**Kick-off: disposable vacuum filter unit with receiver bottle, 1000 mL**

Cell culture laboratories sterilise media and buffer by drawing them through a 0.2 µm filter. They want a sterile unit that filters one litre and leaves it in a bottle fit for storage. The filtering part is then thrown away. We plan for 300,000 units a year.

What it must do:

- Take 1000 mL of sample and receive 1000 mL of filtrate, both readable on scales within 5%.
- Offer at least 55 cm² of open filter area.
- Work at 0.6 bar below room pressure, and survive a pump that pulls 0.93 bar.
- Accept vacuum hose of 6.4 to 9.6 mm bore. Filtrate must not be drawn into the hose, and air returning when the hose comes off must not carry dust into the bottle.
- Keep dust out of the sample while it runs down.
- Have a GL45 bottle neck (45 mm thread, 4 mm pitch). Every screwed joint must seal at no more than 2 N·m from a gloved hand. The bottle must be easy to hold in the other hand.

Limits:

- No taller than 330 mm, to stand in a safety cabinet with room to pour.
- No more than 330 g empty, without the storage closure.
- Liquids at 4 to 50 °C.
- Gamma sterilised in its bag at 25 to 40 kGy.
- No glue or metal in contact with the liquid.

We are a plastics moulder with a clean room for assembly. Two limits of our tooling matter here. Our blow moulds have no moving base plug and give one even wall. Our injection tools can draw cores in line or at right angles, but not at a slant to each other.

---

**What the vacuum does to a litre-sized unit**

An 88 mm filter opening gives 60.8 cm², a tenth above the target. At 0.6 bar it carries 0.06 N/mm² × 6,082 mm² = 365 N. A litre of water adds 10 N. A pump at 0.93 bar makes it 0.093 × 6,082 + 10 = 576 N, and I design ribs, pad and deck for that. The bottle sees the same pressure on every wall, and 0.093 N/mm² with the strongest pump. These two loads settle most of the shapes.

**Where the hose joins**

The hose could join the bottle, but that leaves a hole in a vessel meant for storage. I put the port in a collar between funnel and bottle, so that it is thrown away with the filter.

Filtrate and air then share the neck. A central spout carries the filtrate down to 13 mm below the lowest edge of the air bore, and air rises round the outside of the spout. The spout's own bore is 9 mm, wide enough for air to rise in it so that the deck drains.

**A funnel that flares**

A straight funnel as wide as the filter's foot, 48.4 mm in inside radius, needs 136 mm of depth for a litre. With 15 mm of freeboard the unit would stand about 338 mm high, over the limit. A filter as wide as a large funnel would waste membrane. So the funnel flares from Ø99 at the foot to Ø137 at the rim. It holds a litre about 17 mm below the rim, and the unit is 297 mm high.

The lid is loose. Four lugs hold it 0.4 mm off the rim, which lets air in as the level falls.

**Carrying the membrane and sealing its edge**

The membrane, a bought disc of hydrophilic PVDF, is 0.15 mm thick and cannot span a drain by itself. A 0.5 mm polyester nonwoven pad lies under it, on radial ribs 0.9 mm wide. The ribs go from 4 over the spout to 8, 16, 32 and 64 outward, which keeps the gaps to about 4 mm round a 5 mm opening in the middle. The deck between them falls to the spout.

At 576 N the filter presses with 0.095 N/mm². As a clamped strip the pad sees 0.095 × 4.1² / (2 × 0.5²) = 3.2 MPa. Without the set of 8 it would span 8.3 mm beside the spout and see 13 MPa. The ribs are pressed with only 0.095 × 5 / 0.9 = 0.5 MPa. The deck bends mainly inside the gasket's seat, where no room air pushes back from below. There it sees 0.75 × 0.095 × 19.2² / 2² = 6.6 MPa as a clamped plate without its ribs, against a strength of about 20.

A clamped O-ring round the membrane would add a piece and need lasting clamp force. I heat-seal the outer 2.2 mm of the membrane to a raised land on the collar instead, and let the funnel's foot pinch it. The funnel is welded ultrasonically on a ledge outside the land and 1 mm below it. A gap between the two catches flash, so no melt reaches the membrane. No glue is needed.

This asks for two plastics that weld. The funnel is clear medical polystyrene (PS). The collar is high-impact polystyrene (HIPS), from the same family but tougher, since it takes the thread and the push of the hose fitting.

**One neck, two closures**

The collar seals with a flat silicone ring, 2 mm thick and squeezed 0.4 mm, or 20%. Rigid collar on rigid rim would not follow a blown neck. Vacuum helps: room air under the deck balances most of the filter load, and what remains, 0.06 × π × 19.8² = 74 N, presses the collar onto the neck.

The storage cap could use a ring too, but high-density polyethylene (HDPE) is soft enough to seal by itself. A thin plug with a Ø39.4 bead enters a Ø39 mouth. The blown bore is neither smooth nor true enough for that, so a neck cutter sizes it after blowing. This leaves a flat rim only 1.2 mm wide.

**A bottle floor without a base plug**

The bottle is blown in PS, which is clear, stiff and stands gamma. Polypropylene is hazier and loses toughness under radiation.

A flat floor would bend at about 0.75 × 0.093 × 58.7² / 2.8² = 31 MPa, against a strength near 40. A dome would be better, but it locks in mould halves that have no base plug. I use a vault 7 mm high that runs along the draw, between two standing lands, with an 8 mm round at the heel.

Two grip flats, 5.5 mm deep and about 50 mm wide, give the hand something to hold against the closing torque. As clamped strips they see 0.093 × 50² / (2 × 2.8²) = 15 MPa. The highest stress should be at the heel under the flats, an estimated 20 MPa at 0.93 bar. That sets the wall at 2.8 mm.

**The hose elbow**

A barb moulded on the collar would save a piece, but the dust plug has to go in behind it, through a passage too narrow for it. A straight barb would also let the hose kink under its own weight. So a separate HDPE elbow, bent 30° down, pushes over a taper nipple on the collar and traps a bought cotton plug, Ø7 × 10 mm.

Its two bores lie at a slant, which our cores cannot draw. Both core pins therefore draw along the hose's axis, and the leg is then drilled and reamed to 9 mm. Three steps, from 12 down to 6.3 mm, take the range of hoses.

**What the moulds ask for**

At 300,000 a year, funnel, lid, collar, elbow and cap are injection moulded. The gasket and pad are die cut from sheet.

The collar is the hardest. A side core forms the nipple, and a round core unscrews from the socket inside a fixed core that forms the skirt. Nothing above the thread may be wider than its crests, so the gasket's pocket is Ø42.2. The ring above the gasket's seat stays solid and is about 6 mm thick there.

**Order of assembly**

1. Lay the pad on the ribs, then centre the membrane and heat-seal it.
2. Weld the funnel on and test by pressure decay.
3. Press the gasket into its pocket.
4. Push in the cotton plug, then the elbow.
5. Screw the top onto the washed bottle and lay the lid on.
6. Add the wrapped cap, bag and irradiate.

**Check against the brief**

- **Volume:** met. The funnel holds about 1,220 mL to the brim and the bottle about 1,100 mL.
- **Scales within 5%:** missed as drawn, as the marks have no figures in the model yet, and both moulds must get them. The funnel's marks are close enough: the 100 mL mark is worst, at 2.4 mL out. The bottle's are to be tested, as its blown wall varies.
- **Filter area:** met, 60.8 cm² against 55.
- **Sterile filtrate:** to be tested. The bought membrane is rated 0.2 µm, but pressure decay on a dry membrane shows only leaks to the outside. Wetted samples need a bubble-point test, which also shows leaks past the heat seal.
- **0.6 bar working, 0.93 bar survived:** to be tested. A blown heel thins, so first samples need a vacuum test. The pad also needs one, as its 3.2 MPa is worked out as for a solid sheet.
- **Hose range:** to be tested. A bore just over 7.1 mm must stretch 27% to reach the 9 mm step, which is hard with stiff hose. If it won't go on, the barb needs a fourth step between these two.
- **No filtrate in the hose:** missed, though it holds for one litre with the unit upright. There is no overflow stop, so a user who filters more than the bottle holds will wet the plug; a brim-full funnel, at 1,220 mL against 1,100, is enough. Before release the port must also get a water-repellent vent membrane, which stops liquid but lets air back in, to be tested at 0.93 bar. Its area and seat have to be worked out, as across the 4.4 mm air bore it would have only 15 mm² for all the bottle's air. The model doesn't have this vent yet.
- **Dust in returning air:** to be tested. The cotton stops dust but is no sterile barrier, so the vent membrane must also be fine enough to stop germs, 0.2 µm like the filter.
- **Dust in the sample:** met for falling dust by the lid, whose skirt hangs 4.7 mm below the rim.
- **GL45 neck, 2 N·m:** thread met. Torque is estimated at 1.2 N·m for the filter top and 1.0 N·m for the cap, to be tested, as is the cap's seal in storage.
- **Grip:** to be tested. The bottle is still 103 to 111 mm across the flats. If small hands slip at the closing torque, the flats must go deeper, and stress and volume be worked out again.
- **Height:** met, 297 mm against 330.
- **Mass:** missed, at about 365 g without the cap against 330. Each 0.1 mm of bottle wall weighs 65,000 mm² × 0.1 mm × 1.05 mg/mm³ = 7 g, so the target needs a wall just under 2.3 mm. Bending stress would be (2.8/2.28)² = 1.5 times as high, which takes the heel to about 30 MPa before any thinning. I keep the wall, and before the bottle's mould is cut I ask the buyer whether 365 g will do.
- **4 to 50 °C and gamma:** to be tested. PS softens only above 90 °C.
- **No glue or metal:** met. The wetted pieces are plastic or silicone, and are held by welds, press fits and threads.

Two costs of production remain. The collar's thick ring needs an estimated 50 s of cooling, or 4,200 hours a year in one cavity. The elbow's push fit needs an estimated 100 N, and varies widely with moulding tolerance. Before release I have to work out limits for nipple and bore that keep the elbow on when the hose is pulled off.

design.py (build123d, millimetres) builds the pieces and their assembly, and ends with product, the parts list, where each made piece names the folder of its shop programs. Its other words: bodies: what moves as one, the first standing still; joins: how the copies of a body hold; joints: a tree, each at 0 in the pose drawn; holds_by: the pair that keeps a setting, or hand, or load; loose: taken away before the rest moves; order: each copy with the way it comes from, and how far; show: about six seconds of the product at work; comes_out: pulls right out; beside: lies by the product; carries: the load of its use; yearly: how many are made in a year; spec: the ratings, loads, sizes and flows of such a product.

FILE: design.py
"""Disposable 1000 mL vacuum filter unit with receiver bottle."""

from functools import cache
from math import acos, cos, degrees, pi, radians, sin, sqrt, tan

from build123d import *


DRAFT, ROOT = tan(radians(0.5)), 0.6  # least draft, and the radius in moulded corners
NOMINAL_ML, VACUUM_BAR = 1000, 0.6

# GL45 round thread, 1.36 deep, on the neck and in collar and cap; depths are measured from the bottle's rim
THREAD_R, PITCH, TURNS = 45 / 2, 4, 2.5
THREAD_START, THREAD_END = 3.5, 16
NUT_END = THREAD_START + TURNS * PITCH
LEAD_IN_R = 23

# Bottle
BOTTLE_H, BOTTLE_WALL = 163, 2.8
BASE_R, SHOULDER_R, SHOULDER_Z, NECK_R, NECK_Z = 61.5, 54.5, 116, 21, 131.5
HEEL_ROUND, SHOULDER_ROUND, NECK_ROUND = 8, 6, 4
VAULT_R, VAULT_H, VAULT_ROUND = 55, 7, 12  # a vault along the draw in place of a dome, as the blow mould has no base plug
FLOOR_PAD_R, FLOOR_PAD_Z = 9, VAULT_H - 1
FLAT_DEPTH, FLAT_TOP, FLAT_RUNOUT_R, FLAT_ROUND = 5.5, 78, 29, 10
RING_R, RING_Z, RING_H = 24, 135.5, 2
MOUTH_R, MOUTH_EDGE = 19.5, 0.3  # a smooth bore for the cap's plug, sized after blowing
TICK_LONG, TICK_SHORT, TICK_W, BOTTLE_TICK_H = 16, 9, 1.6, 0.4
BOTTLE_TURN = -30

# Neck gasket
GASKET_T, GASKET_W, GASKET_SQUEEZE, GASKET_GRIP = 2, 3, 0.4, 0.2

# Membrane and drain pad
FILTER_R, MEMBRANE_R, MEMBRANE_T, DISC_PLAY = 44, 46.2, 0.15, 0.2  # the sealed edge lies between the two radii
MEMBRANE_PINCH, PAD_T = 0.05, 0.5

# Collar; its top face is the land on which the membrane is sealed
COLLAR_H, COLLAR_WALL, SKIRT_R, FLANGE_R, FLANGE_H = 51, 2, 40, 48, 5
FLANGE_Z = COLLAR_H - FLANGE_H
LAND_R, LEDGE_Z = MEMBRANE_R + DISC_PLAY, COLLAR_H - 1  # the funnel is welded on a ledge outside and below the land
RIB_Z = COLLAR_H - PAD_T
DECK = [(FILTER_R, 49), (38.5, 48.4), (37.5, 45.2)]  # falls all the way to the spout
SPOUT_R, SPOUT_BORE_R, SPOUT_TOP, SPOUT_TIP = 6.3, 4.5, 43.5, 21  # wide enough for air to rise in it, so that the deck drains
WALL_TOP = DECK[-1][1] - 1.5  # socket and boss end inside the deck
RIB_W, RIB_TURN = 0.9, 31
RIB_SETS = [(4, 2.5), (8, 3.5), (16, 6.5), (32, 12.5), (64, 24)]  # count and inner radius
SOCKET_Z, SOCKET_R, SEAT_Z, SEAT_R = 13, 25, 30.5, 19.2
POCKET_R, POCKET_Z = 21.1, SEAT_Z - 1.2  # the gasket's pocket is narrower than the thread's crests, so that the core unscrews
GASKET_R = POCKET_R + GASKET_GRIP
RIM_Z = SEAT_Z - GASKET_T + GASKET_SQUEEZE
PORT_Z = 36.5
NIPPLE_L, NIPPLE_LEAD_IN, NIPPLE_GRIP, NIPPLE_EDGE = 8, 2, 0.16, 0.4  # its taper grows from the connector's bore by the grip, a side
NIPPLE_BORE_R, AIR_R, PORT_WALL = 3.1, 2.2, 1.4

# Hose connector, for hose of 6.4 to 9.6 mm bore
LEG_R, LEG_L, BEND, STEP_EDGE = 6, 9, 30, 0.4
STEPS = [(12.5, 2 * LEG_R, 10.9), (11.5, 9.5, 9), (11, 7.1, 6.3)]  # length, diameter at root and end
LEG_BORE_R, LEG_LEAD_IN, TIP_BORE_R = 4.5, 0.5, 2.2
DRILL_POINT = 118  # the leg's cored bore is drilled and reamed true, as this shop's core pins cannot draw at a slant to each other
HOSE_L = sum(step[0] for step in STEPS)
BEND_X = SKIRT_R + LEG_R * DRAFT + LEG_L  # the leg stops on the skirt

# Port plug, which reaches from the shoulder in the nipple to the floor of the connector's bore
PLUG_R, PLUG_L = 3.5, 10  # cut from 7 mm cotton cord
PLUG_X = BEND_X + (LEG_BORE_R - PLUG_R) / tan(radians(DRILL_POINT / 2)) - PLUG_L

# Funnel, from the face that pinches the membrane up
FUNNEL_H, FUNNEL_WALL, FUNNEL_TOP_R, BELLY_R, BELLY_Z = 109.5, 1.6, 67.7, 61.8, 51
FOOT_R, FOOT_H, LIP_H, LIP_PLAY = 49.3, 1.2, 2.6, 0.2
BEAD_R, BEAD_H, BEAD_EDGE = 68.3, 2.2, 0.4
SHELF_H = 3.5
WELD_R, WELD_W, WELD_H = 47.5, 0.7, 0.5  # the weld ridge
WELD_GAP, FLASH_TRAP = 0.2, 0.5  # room for the melt under the ridge's step and beside it
FUNNEL_TICK_H = 0.2

# Lid, from the skirt's edge up
LID_R, LID_H, LID_WALL, LID_RIM_W, LID_RIM_H = 70.6, 7, 1.4, 2, 0.5
LUGS, LUG_W, LUG_REACH = 4, 3, 3
LUG_PLAY, LUG_LEAD_IN, VENT_GAP = 0.3, 1.5, 0.4
LID_CEILING = LID_H - LID_RIM_H - LID_WALL
LID_SEAT = LID_CEILING - VENT_GAP
LID_TURN, LID_LIFT = -36, 30
DIMPLE_R, DIMPLE_H, PIP_R = 3.5, 0.3, 1.2  # gate marks of lid, cap and bottle

# Storage cap
CAP_R, CAP_H, CAP_BODY_R, CAP_BAND_H, CAP_CROWN_H, CAP_RIBS, CAP_RIB_R = 25.5, 26, 24.8, 4, 2.5, 90, 0.6
CAP_DEPTH = 23.6  # the bottle's rim stops on the ceiling
SEAL_H, SEAL_T, SEAL_SQUEEZE = 4.5, 0.9, 0.2  # a thin plug whose bead is wider than the mouth by the squeeze, a side
SEAL_BEAD, SEAL_LAND = 3, 0.5  # the bead's depth in the mouth and its width
CAP_AT = (100, 25, 0)  # packed loose with the unit, so it lies beside it

# Heights in the unit
COLLAR_AT = BOTTLE_H - RIM_Z
FUNNEL_AT = COLLAR_AT + COLLAR_H + MEMBRANE_T - MEMBRANE_PINCH
LID_AT = FUNNEL_AT + FUNNEL_H - LID_SEAT
PORT_AT = COLLAR_AT + PORT_Z
CONNECTOR_AT = Location((BEND_X, 0, PORT_AT), (0, BEND, 0))


def section(*points):
    """A closed outline of (radius, height) points, to revolve; a third number rounds that corner."""
    with BuildSketch(Plane.XZ) as sketch:
        Polygon(*[point[:2] for point in points], align=None)
        for r, z, corner in (point for point in points if len(point) > 2):
            fillet(sketch.vertices().sort_by_distance((r, z))[0], corner)
    return sketch.sketch


def rod(plane, *points):
    """A round bar along the plane's normal, through (radius, distance) points."""
    with BuildPart() as bar:
        revolve(section(*dict.fromkeys([(0, points[0][1]), *points, (0, points[-1][1])])), Axis.Z)
    return plane.location * bar.part


def level(ml, area, floor):
    """The height to which ml fills a vessel whose inside section is area(z)."""
    z, room, step = floor, ml * 1000, 0.05
    while room > 0:
        z, room = z + step, room - area(z) * step
    return z


def tick(radius, z, length, height):
    """A scale mark on the wall radius(z), centred on +X; it is engraved in the mould, and so stands proud."""
    low, high, angle = z - TICK_W / 2, z + TICK_W / 2, degrees(length / radius(z))
    with BuildPart() as mark:
        revolve(section((radius(low) - 0.3, low), (radius(z) + height, z - TICK_W / 6), (radius(z) + height, z + TICK_W / 6),
                        (radius(high) - 0.3, high)), Axis.Z, angle)
    return Rot(Z=-angle / 2) * mark.part


def bottle_r(z):
    return BASE_R + (SHOULDER_R - BASE_R) * z / SHOULDER_Z


def bottle_area(z):
    """The inside section: a circle less the two grip flats."""
    r = bottle_r(z) - BOTTLE_WALL
    half = acos(1 - max(FLAT_DEPTH - max(z - FLAT_TOP, 0) ** 2 / (2 * FLAT_RUNOUT_R), 0) / r)
    return r * r * (pi - 2 * half + sin(2 * half))


def bottle_form(inset):
    """The bottle as a solid with a plain neck, inset from its outside."""
    with BuildPart() as form:
        with BuildSketch(Plane.XZ) as outline:
            with BuildLine():
                Polyline((0, 0), (BASE_R, 0), (SHOULDER_R, SHOULDER_Z), (NECK_R, NECK_Z), (NECK_R, BOTTLE_H + inset), (0, BOTTLE_H + inset))
                mirror(about=Plane.YZ)
            make_face()
            for z, radius in ((SHOULDER_Z, SHOULDER_ROUND), (NECK_Z, NECK_ROUND)):
                fillet(outline.vertices().filter_by_position(Axis.Y, z - 0.1, z + 0.1), radius)
            if inset:
                offset(amount=-inset)
            split(bisect_by=Plane.YZ)
        revolve(axis=Axis.Z)
        # Two grip flats, parallel to the wall, which run out in an arch
        with BuildSketch(Plane.YZ):
            with BuildLine():
                flat = Line([(bottle_r(z) - FLAT_DEPTH - inset, z) for z in (-1, FLAT_TOP)])
                runout = JernArc(flat @ 1, flat % 1, FLAT_RUNOUT_R + inset, -60)
                Polyline(runout @ 1, ((runout @ 1).X, -1), flat @ 0)
            make_face()
            mirror(about=Plane.YZ)
        extrude(amount=BASE_R, both=True, mode=Mode.SUBTRACT)
        fillet([e for e in form.edges(Select.NEW) if e.center().Z > HEEL_ROUND], FLAT_ROUND - inset)
        # Arched floor between two standing lands, and the heel all round it
        with BuildSketch(Plane.XZ) as arch:
            with Locations((0, VAULT_H - VAULT_R)):
                Circle(VAULT_R + inset)
            with Locations((0, inset)):
                Rectangle(3 * BASE_R, 2 * VAULT_R + VAULT_H, align=(Align.CENTER, Align.MAX))
            fillet(arch.vertices().filter_by_position(Axis.X, -VAULT_R, VAULT_R), VAULT_ROUND - inset)
        extrude(amount=BASE_R, both=True, mode=Mode.SUBTRACT)
        walls = form.faces().filter_by(lambda face: face.center().Z > 2 * VAULT_H)
        fillet(walls.edges().filter_by(lambda edge: edge.center().Z < 2 * VAULT_H), HEEL_ROUND - inset)
        # Round pad in the floor's middle, with the gate mark
        add(rod(Plane.XY.offset(inset), (DIMPLE_R - 1, FLOOR_PAD_Z - DIMPLE_H), (DIMPLE_R, FLOOR_PAD_Z), (FLOOR_PAD_R - 2, FLOOR_PAD_Z), (FLOOR_PAD_R + 4, VAULT_H + 0.5)))
    return Rot(Z=90) * form.part


@cache
def bottle_outside():
    """The form with thread band, neck ring and two scales in steps of 50 mL."""
    top, low = BOTTLE_H - THREAD_START, BOTTLE_H - THREAD_END
    marks = [tick(bottle_r, level(ml, bottle_area, BOTTLE_WALL + 0.4 * VAULT_H), TICK_SHORT if ml % 100 else TICK_LONG, BOTTLE_TICK_H) for ml in range(100, NOMINAL_ML + 1, 50)]
    with BuildPart() as outside:
        add(bottle_form(0))
        revolve(section((NECK_R, low - 1), (THREAD_R, low), (THREAD_R, top), (NECK_R, top + 1)), Axis.Z)
        with Locations((0, 0, RING_Z + RING_H / 2)):
            Cylinder(RING_R, RING_H)
        with PolarLocations(0, 2, 90):
            add(marks)
    return outside.part


def make_bottle():
    low = BOTTLE_H - THREAD_END
    with BuildPart() as bottle:
        add(bottle_outside())
        add(bottle_form(BOTTLE_WALL), mode=Mode.SUBTRACT)
        add(rod(Plane.XY, (NECK_R - BOTTLE_WALL, low - 1), (MOUTH_R, low + 1), (MOUTH_R, BOTTLE_H - MOUTH_EDGE), (MOUTH_R + MOUTH_EDGE, BOTTLE_H)), mode=Mode.SUBTRACT)
    return bottle.part


PORT_PLANE = Plane.YZ.shift_origin((0, 0, PORT_Z))


def port_bore():
    """The air bore from inside the gasket's seat to the plug's shoulder, and the plug's bore with its lead-in."""
    tip = SKIRT_R + NIPPLE_L
    return rod(PORT_PLANE, (AIR_R - 0.2, SEAT_R - 1), (AIR_R, PLUG_X), (NIPPLE_BORE_R - 0.1, PLUG_X), (NIPPLE_BORE_R, tip - 1), (NIPPLE_BORE_R + NIPPLE_EDGE, tip))


def deck_room():
    """The dish between the deck and the top of its ribs."""
    return rod(Plane.XY, (SPOUT_BORE_R, SPOUT_TOP), *DECK[::-1], (FILTER_R, RIB_Z))


def port_boss():
    """A boss from socket to skirt, round below and running up into the deck, so that the fixed core draws past it."""
    radius = AIR_R + PORT_WALL
    with BuildPart() as boss:
        with BuildSketch(Plane.YZ.offset(LEAD_IN_R)):
            with BuildLine():
                bow = CenterArc((0, PORT_Z), radius, 181, 178)
                Polyline(bow @ 1, (radius + 0.15, WALL_TOP), (-radius - 0.15, WALL_TOP), bow @ 0)
            make_face()
        extrude(amount=SKIRT_R - COLLAR_WALL / 2 - LEAD_IN_R)
    return boss.part


def collar_body():
    """All that is round about the collar's axis."""
    inner, thread_z = SKIRT_R - COLLAR_WALL, RIM_Z - NUT_END
    with BuildPart() as body:
        # Spout, deck, skirt, and the flange with its weld ledge and membrane land
        revolve(section(
            (0, SPOUT_TOP), (SPOUT_BORE_R, SPOUT_TOP), (SPOUT_BORE_R + 0.25, SPOUT_TIP), (SPOUT_R, SPOUT_TIP),
            (SPOUT_R + 0.25, SPOUT_TOP - COLLAR_WALL, ROOT), (inner - FLANGE_Z * DRAFT, DECK[-1][1] - COLLAR_WALL, ROOT), (inner, 0),
            (SKIRT_R - PORT_Z * DRAFT, 0), (SKIRT_R + (FLANGE_Z - PORT_Z) * DRAFT, FLANGE_Z, ROOT),
            (FLANGE_R, FLANGE_Z, ROOT), (FLANGE_R - 0.05, LEDGE_Z), (LAND_R + 0.05, LEDGE_Z),
            (LAND_R, COLLAR_H), (FILTER_R, COLLAR_H), (FILTER_R, RIB_Z), (0, RIB_Z)), Axis.Z)
        # GL45 socket: the thread runs right up to the gasket's pocket, and the bore only narrows from there
        revolve(section(
            (LEAD_IN_R + 0.1, SOCKET_Z), (SOCKET_R, SOCKET_Z), (SOCKET_R + (WALL_TOP - SOCKET_Z) * DRAFT, WALL_TOP),
            (SEAT_R - (WALL_TOP - SEAT_Z) * DRAFT, WALL_TOP), (SEAT_R, SEAT_Z), (POCKET_R, SEAT_Z), (POCKET_R, POCKET_Z),
            (THREAD_R, POCKET_Z), (THREAD_R, thread_z), (LEAD_IN_R, thread_z - 0.5)), Axis.Z)
        fillet(body.edges(Select.NEW), ROOT)
    return body.part


def make_collar():
    tip = SKIRT_R + NIPPLE_L
    with BuildPart() as collar:
        add(collar_body())
        # Vacuum port: a taper nipple on the skirt, bored through into the socket above the seat
        add(port_boss())
        add(rod(PORT_PLANE, (LEG_BORE_R + NIPPLE_GRIP, SKIRT_R - 1), (LEG_BORE_R, tip - NIPPLE_LEAD_IN), (LEG_BORE_R - NIPPLE_EDGE, tip)))
        fillet(collar.edges(Select.NEW).filter_by(lambda edge: edge.center().X > SKIRT_R - 0.5), NIPPLE_EDGE)
        add(port_bore(), mode=Mode.SUBTRACT)
        # Drain channels between radial ribs, which grow fewer toward the spout
        with BuildPart(mode=Mode.SUBTRACT):
            add(deck_room())
            with BuildSketch(Plane.XY.offset(RIB_Z)):
                for count, start in RIB_SETS:
                    with PolarLocations(start, count, RIB_TURN):
                        Rectangle(FILTER_R + 1 - start, RIB_W, align=(Align.MIN, Align.CENTER))
            extrude(amount=SPOUT_TOP - RIB_Z, taper=-0.5, mode=Mode.SUBTRACT)
    return collar.part


# The connector's origin is its bend; the steps lie along +X, and the leg along this plane's normal
LEG_PLANE = Plane((0, 0, 0), x_dir=(0, 1, 0), z_dir=(-cos(radians(BEND)), 0, -sin(radians(BEND))))


def leg_bore():
    return rod(LEG_PLANE, (0, -LEG_BORE_R / tan(radians(DRILL_POINT / 2))), (LEG_BORE_R, 0), (LEG_BORE_R, LEG_L - LEG_LEAD_IN), (LEG_BORE_R + LEG_LEAD_IN, LEG_L))


def tip_bore(start=0):
    return rod(Plane.YZ, (TIP_BORE_R - (HOSE_L - start) * DRAFT, start), (TIP_BORE_R, HOSE_L))


def connector_outside():
    mitre = Plane((0, 0, 0), z_dir=Vector(1, 0, 0) - LEG_PLANE.z_dir)
    steps, at = [(LEG_R, -2)], 0
    for length, root, end in STEPS:
        steps += [(root / 2, at or 2), (end / 2, at + length - STEP_EDGE), (end / 2 - STEP_EDGE, at + length)]
        at += length
    with BuildPart() as outside:
        add(rod(LEG_PLANE, (LEG_R, -2), (LEG_R, LEG_L)).split(mitre, Keep.BOTTOM))
        add(rod(Plane.YZ, *steps).split(mitre, Keep.TOP))
    return outside.part


def make_connector():
    with BuildPart() as connector:
        add(connector_outside())
        add([leg_bore(), tip_bore()], mode=Mode.SUBTRACT)
    return connector.part


FUNNEL_ARC = Edge.make_three_point_arc((FOOT_R, FOOT_H), (BELLY_R, BELLY_Z), (FUNNEL_TOP_R, FUNNEL_H))


def funnel_r(z):
    centre = FUNNEL_ARC.arc_center
    return centre.X + sqrt(FUNNEL_ARC.radius ** 2 - (z - centre.Y) ** 2)


def funnel_room():
    """The inside: the filter opening, a shelf that drains to it, and the curved wall."""
    with BuildPart() as room:
        with BuildSketch(Plane.XZ):
            with BuildLine():
                wall = ThreePointArc([(funnel_r(z) - FUNNEL_WALL, z) for z in (SHELF_H, BELLY_Z, FUNNEL_H)])
                Polyline(wall @ 1, (0, FUNNEL_H), (0, 0), (FILTER_R, 0), (FILTER_R + 0.1, FOOT_H), wall @ 0)
            make_face()
        revolve(axis=Axis.Z)
    return room.part


def make_funnel():
    bead_z, lip_r, step = FUNNEL_H - BEAD_H, FLANGE_R + LIP_PLAY, COLLAR_AT + LEDGE_Z + WELD_GAP - FUNNEL_AT
    with BuildPart() as funnel:
        with BuildSketch(Plane.XZ):
            with BuildLine():
                wall = ThreePointArc([(funnel_r(z), z) for z in (FOOT_H, BELLY_Z, bead_z - 0.5)])
                Polyline(wall @ 1, (BEAD_R, bead_z), (BEAD_R, FUNNEL_H - BEAD_EDGE), (BEAD_R - BEAD_EDGE, FUNNEL_H), (0, FUNNEL_H), (0, 0),
                         (LAND_R + FLASH_TRAP, 0), (LAND_R + FLASH_TRAP + 0.05, step),
                         (WELD_R - WELD_W / 2, step), (WELD_R, step - WELD_H), (WELD_R + WELD_W / 2, step),
                         (lip_r, step), (lip_r + 0.1, -LIP_H), (FOOT_R - 0.05, -LIP_H), wall @ 0)
            make_face()
        revolve(axis=Axis.Z)
        add(funnel_room(), mode=Mode.SUBTRACT)
        for ml in range(100, NOMINAL_ML + 1, 100):
            add(tick(funnel_r, level(ml, lambda z: pi * (funnel_r(z) - FUNNEL_WALL) ** 2, 0), TICK_SHORT, FUNNEL_TICK_H))
    return funnel.part


def gate_mark(face_z, top_z):
    """The (radius, height) points of a dimple in a top face, with the gate's pip in it."""
    return [(DIMPLE_R, face_z), (PIP_R + 0.2, face_z - DIMPLE_H), (PIP_R, top_z), (0, top_z)]


def make_lid():
    inner, face, lug = LID_R - LID_WALL, LID_H - LID_RIM_H, BEAD_R + LUG_PLAY
    with BuildPart() as lid:
        revolve(section((0, LID_CEILING), (inner - 0.1, LID_CEILING, VENT_GAP), (inner, 0), (LID_R, 0), (LID_R - 0.15, LID_H, 1.2),
                        (LID_R - LID_RIM_W, LID_H), (LID_R - LID_RIM_W - LID_RIM_H, face), *gate_mark(face, LID_H)), Axis.Z)
        # Each lug centres the lid on the bead and rests on the rim, leaving an air gap
        one = extrude(section((inner + 0.2, 0), (inner + 0.2, LID_CEILING), (lug - LUG_REACH - 0.2, LID_CEILING), (lug - LUG_REACH, LID_SEAT), (lug, LID_SEAT),
                              (lug + 0.05, LUG_LEAD_IN), (inner - 0.1, 0)), LUG_W / 2, both=True, mode=Mode.PRIVATE)
        with PolarLocations(0, LUGS):
            add(one)
    return lid.part


def make_cap():
    thread_z, tip, bead = CAP_DEPTH - NUT_END, CAP_DEPTH - SEAL_H, CAP_DEPTH - SEAL_BEAD
    with BuildPart() as cap:
        revolve(section(
            (0, CAP_DEPTH), (MOUTH_R - SEAL_T, CAP_DEPTH, ROOT), (MOUTH_R - SEAL_T + SEAL_SQUEEZE, tip), (MOUTH_R - SEAL_SQUEEZE, tip),
            (MOUTH_R + SEAL_SQUEEZE, bead - SEAL_LAND), (MOUTH_R + SEAL_SQUEEZE, bead), (MOUTH_R, CAP_DEPTH - 1), (MOUTH_R, CAP_DEPTH, MOUTH_EDGE),
            (THREAD_R, CAP_DEPTH), (THREAD_R, thread_z), (LEAD_IN_R, thread_z - 0.5),
            (LEAD_IN_R + 0.2, 0), (CAP_R, 0), (CAP_R - 0.05, CAP_BAND_H), (CAP_BODY_R, CAP_BAND_H), (CAP_BODY_R - 0.2, CAP_H, 1.2), *gate_mark(CAP_H, CAP_H)), Axis.Z)
        with Locations((0, 0, CAP_BAND_H)), PolarLocations(CAP_BODY_R - 0.1, CAP_RIBS):
            Cone(CAP_RIB_R + 0.1, CAP_RIB_R - 0.1, CAP_H - CAP_CROWN_H - CAP_BAND_H, align=(Align.CENTER, Align.CENTER, Align.MIN))
    return cap.part


def disc(radius, thickness, bore=0):
    with BuildPart() as flat:
        with BuildSketch():
            Circle(radius)
            if bore:
                Circle(bore, mode=Mode.SUBTRACT)
        extrude(amount=thickness)
    return flat.part


def make_gasket():
    return disc(GASKET_R, GASKET_T, GASKET_R - GASKET_W)


def make_pad():
    return disc(FILTER_R - DISC_PLAY, PAD_T)


def make_membrane():
    return disc(MEMBRANE_R, MEMBRANE_T)


def make_plug():
    return disc(PLUG_R, PLUG_L)


if __name__ == "__main__":
    assembly = Compound(children=[
        Location((0, 0, 0), (0, 0, BOTTLE_TURN)) * make_bottle(),  # Bottle-1
        Location((0, 0, COLLAR_AT)) * make_collar(),  # Collar-1
        Location((0, 0, COLLAR_AT + SEAT_Z - GASKET_T)) * make_gasket(),  # Neck gasket-1
        Location((0, 0, COLLAR_AT + RIB_Z)) * make_pad(),  # Drain pad-1
        Location((0, 0, COLLAR_AT + COLLAR_H)) * make_membrane(),  # Membrane-1
        Location((0, 0, FUNNEL_AT)) * make_funnel(),  # Funnel-1
        Location((0, 0, LID_AT), (0, 0, LID_TURN)) * make_lid(),  # Lid-1
        Location((PLUG_X, 0, PORT_AT), (0, 90, 0)) * make_plug(),  # Port plug-1
        CONNECTOR_AT * make_connector(),  # Hose connector-1
        Location(CAP_AT) * make_cap(),  # Cap-1
    ])


def gl45(male, start, end):
    return [{"male": male, "d": 2 * THREAD_R, "pitch": PITCH, "from": [0, 0, start], "to": [0, 0, end]}]


UP, OUT = [0, 0, 1], [1, 0, 0]
HOSE = "vacuum hose, 6.4 to 9.6 bore"
UNSCREW, GASKET_TURN, PULL_OUT = 360 * TURNS, 360 * GASKET_SQUEEZE / PITCH, LEG_L + 5
SEAL_TURN = 360 * (SEAL_BEAD + SEAL_LAND) / PITCH
NECK_JOINT = [["Neck gasket-1", "Bottle-1"], ["Collar-1", "Bottle-1"]]
ON_COLLAR = {"grip": "Collar-1", "at": [0, -SKIRT_R, COLLAR_AT + PORT_Z / 2]}
ON_ELBOW = {"grip": "Hose connector-1", "at": [SKIRT_R + LEG_L / 2, 0, PORT_AT], "hold": "Collar-1"}
ON_LID = {"grip": "Lid-1", "at": [LID_R - 0.3, 0, LID_AT], "hold": "Funnel-1", "by": ["weight"]}
product = {
    "name": "Disposable vacuum filter unit, 1000 mL",
    "yearly": 300000,
    "pieces": {
        "Bottle": {"folder": "bottle", "material": "PS medical", "finish": "clear", "threads": gl45(True, BOTTLE_H - THREAD_START, BOTTLE_H - THREAD_END)},
        "Collar": {"folder": "collar", "material": "HIPS", "finish": "#0a6ad8 plastic", "threads": gl45(False, RIM_Z - NUT_END, POCKET_Z)},
        "Funnel": {"folder": "funnel", "material": "PS medical", "finish": "clear"},
        "Lid": {"folder": "lid", "material": "PS medical", "finish": "clear"},
        "Hose connector": {"folder": "connector", "material": "HDPE", "finish": "#0c5ccc plastic"},
        "Cap": {"folder": "cap", "material": "HDPE", "finish": "#0c84ee plastic", "threads": gl45(False, CAP_DEPTH - NUT_END, CAP_DEPTH)},
        "Neck gasket": {"folder": "gasket", "material": "silicone", "finish": "white rubber"},
        "Drain pad": {"folder": "pad", "material": "fabric", "finish": "white fabric"},  # polyester nonwoven
        "Membrane": {"bought": f"hydrophilic PVDF filter membrane 0.2 um, disc {2 * MEMBRANE_R} x {MEMBRANE_T}", "material": "PVDF", "finish": "white plastic", "grams": 0.6},
        "Port plug": {"bought": f"cotton filter plug {2 * PLUG_R} x {PLUG_L}", "material": "felt", "finish": "white felt", "grams": 0.1},  # cotton wool
    },
    "bodies": {
        "bottle": ["Bottle-1"],
        "top": ["Collar-1", "Neck gasket-1", "Drain pad-1", "Membrane-1", "Funnel-1", "Port plug-1"],
        "lid": ["Lid-1"],
        "connector": ["Hose connector-1"],
    },
    "joins": [
        ["Funnel-1", "Collar-1", "weld"],  # ultrasonic; the ridge, drawn as moulded, melts on the ledge until the foot pinches the membrane
        ["Membrane-1", "Collar-1", "weld"],  # heat seal: only the HIPS melts, and keys into the pores round the edge
        ["Neck gasket-1", "Collar-1", "press"],  # squeezed into its pocket, against the seat
        ["Port plug-1", "Collar-1", "press"],  # squeezed a tenth, between the nipple's shoulder and the connector
    ],
    "joints": [
        {"name": "unscrew", "type": "screw", "on": "bottle", "moves": "top", "at": [0, 0, BOTTLE_H], "axis": UP, "pitch": PITCH,
         "range": [0, UNSCREW], "comes_out": True, "holds_by": ["Neck gasket-1", "Bottle-1"]},
        {"name": "lid", "type": "slide", "on": "top", "moves": "lid", "at": [0, 0, LID_AT], "axis": UP, "range": [0, LID_LIFT], "loose": True},
        {"name": "connector", "type": "turn-slide", "on": "top", "moves": "connector", "at": [SKIRT_R, 0, PORT_AT], "axis": OUT,
         "range": [0, PULL_OUT], "comes_out": True, "holds_by": ["Hose connector-1", "Collar-1"]},
    ],
    "order": [
        {"put": ["Bottle-1"]},
        {"group": "top", "steps": [
            {"put": ["Collar-1"]},
            {"put": ["Drain pad-1"], "from": UP, "travel": 10},
            {"put": ["Membrane-1"], "from": UP, "travel": 10},
            {"put": ["Funnel-1"], "from": UP, "travel": 10},
            {"put": ["Neck gasket-1"], "from": [0, 0, -1], "travel": 35},
            {"put": ["Port plug-1"], "from": OUT, "travel": 25},
            {"put": ["Hose connector-1"], "from": OUT, "travel": 20},
        ]},
        {"put": ["@top"], "from": UP, "travel": 35},  # lowered, then screwed down onto the gasket
        {"put": ["Lid-1"], "from": UP, "travel": LID_LIFT},
        {"put": ["Cap-1"], "from": UP, "travel": 30},
    ],
    "beside": ["Cap-1"],
    "carries": [{"on": ["Membrane-1"], "newtons": 10}],  # a full funnel, without vacuum
    "spec": {
        "size": [None, 2 * LID_R, LID_AT + LID_H],
        "grams": 380,
        "mates": [["Bottle-1", "GL45 neck"], ["Collar-1", "GL45 cap"], ["Cap-1", "GL45 cap"]],
        "wetted": ["Funnel-1", "Membrane-1", "Drain pad-1", "Collar-1", "Neck gasket-1", "Bottle-1", "Cap-1"],
        "meets": ["water"],
        "range_c": [4, 50],
        "bar": -VACUUM_BAR,
        "loads": [{"in": "Bottle-1", "bar": -VACUUM_BAR}, {"on": "Membrane-1", "newtons": 576, "way": [0, 0, -1]}],  # a full funnel and a pump at 0.93 bar
        "flows": [
            {"of": "water", "bar": VACUUM_BAR, "in": [0, 0, FUNNEL_AT + 20], "out": [0, 0, COLLAR_AT + SPOUT_TIP + 1]},
            {"of": "air", "bar": -VACUUM_BAR, "in": [0, 0, SHOULDER_Z], "out": list((CONNECTOR_AT * Pos(X=HOSE_L - 1)).position), "bore": 3.5},
        ],
        "acts": [
            {"act": "lift", "mate": "bench", "from": 0, "to": 100, "grip": "Collar-1", "at": [0, 1 - FLANGE_R, COLLAR_AT + FLANGE_Z], "by": ["weight"], "curve": [[0, 3.7], [100, 3.7]], "source": "worked"},
            {"act": "screw filter top tight", "joint": "unscrew", "from": UNSCREW, "to": 0, **ON_COLLAR, "hold": "Bottle-1", "by": NECK_JOINT,
             "curve": [[UNSCREW, 20], [GASKET_TURN, 30], [0, 1200]], "source": "usual"},
            {"act": "push connector in", "joint": "connector.slide", "from": LEG_L, "to": 0, **ON_ELBOW, "by": [["Hose connector-1", "Collar-1"]],
             "curve": [[LEG_L, 0.1], [NIPPLE_L - NIPPLE_LEAD_IN - LEG_LEAD_IN, 0.5], [0, 100]], "source": "worked"},
            {"act": "hose on barb", "mate": HOSE, "from": 0, "to": 15, **ON_ELBOW, "by": ["stretch of the hose"], "curve": [[0, 0], [10, 15], [15, 30]], "source": "usual"},
            {"act": "lid off", "joint": "lid", "from": 0, "to": 10, **ON_LID, "curve": [[0, 0.26], [10, 0.26]], "source": "worked"},
            {"act": "lid on", "joint": "lid", "from": 10, "to": 0, **ON_LID, "curve": [[10, -0.26], [0, -0.26]], "source": "worked"},
            {"act": "hose off barb", "mate": HOSE, "from": 15, "to": 0, **ON_ELBOW, "by": ["stretch of the hose"], "curve": [[15, 25], [10, 12], [0, 0]], "source": "usual"},
            {"act": "unscrew filter top", "joint": "unscrew", "from": 0, "to": UNSCREW, **ON_COLLAR, "hold": "Bottle-1", "by": NECK_JOINT,
             "curve": [[0, 700], [GASKET_TURN, 30], [UNSCREW, 20]], "source": "usual"},
            {"act": "screw cap", "mate": "GL45 neck", "from": 0, "to": UNSCREW, "grip": "Cap-1", "at": [CAP_AT[0] + CAP_R, CAP_AT[1], CAP_H / 2], "hold": "Bottle-1",
             "by": ["friction of the plug's bead in the bottle's mouth, then of the rim on the ceiling"],
             "curve": [[0, 20], [UNSCREW - SEAL_TURN - 45, 20], [UNSCREW - SEAL_TURN, 450], [UNSCREW - 10, 450], [UNSCREW, 1000]], "source": "usual"},
        ],
    },
    "show": [
        {"move": {"connector.slide": PULL_OUT}, "seconds": 0.5}, {"move": {"connector.slide": 0}, "seconds": 0.5},
        {"move": {"lid": LID_LIFT}, "seconds": 1}, {"move": {"lid": 0}, "seconds": 1},
        {"move": {"unscrew": UNSCREW}, "seconds": 2}, {"move": {"unscrew": 0}, "seconds": 1.5},
    ],
}
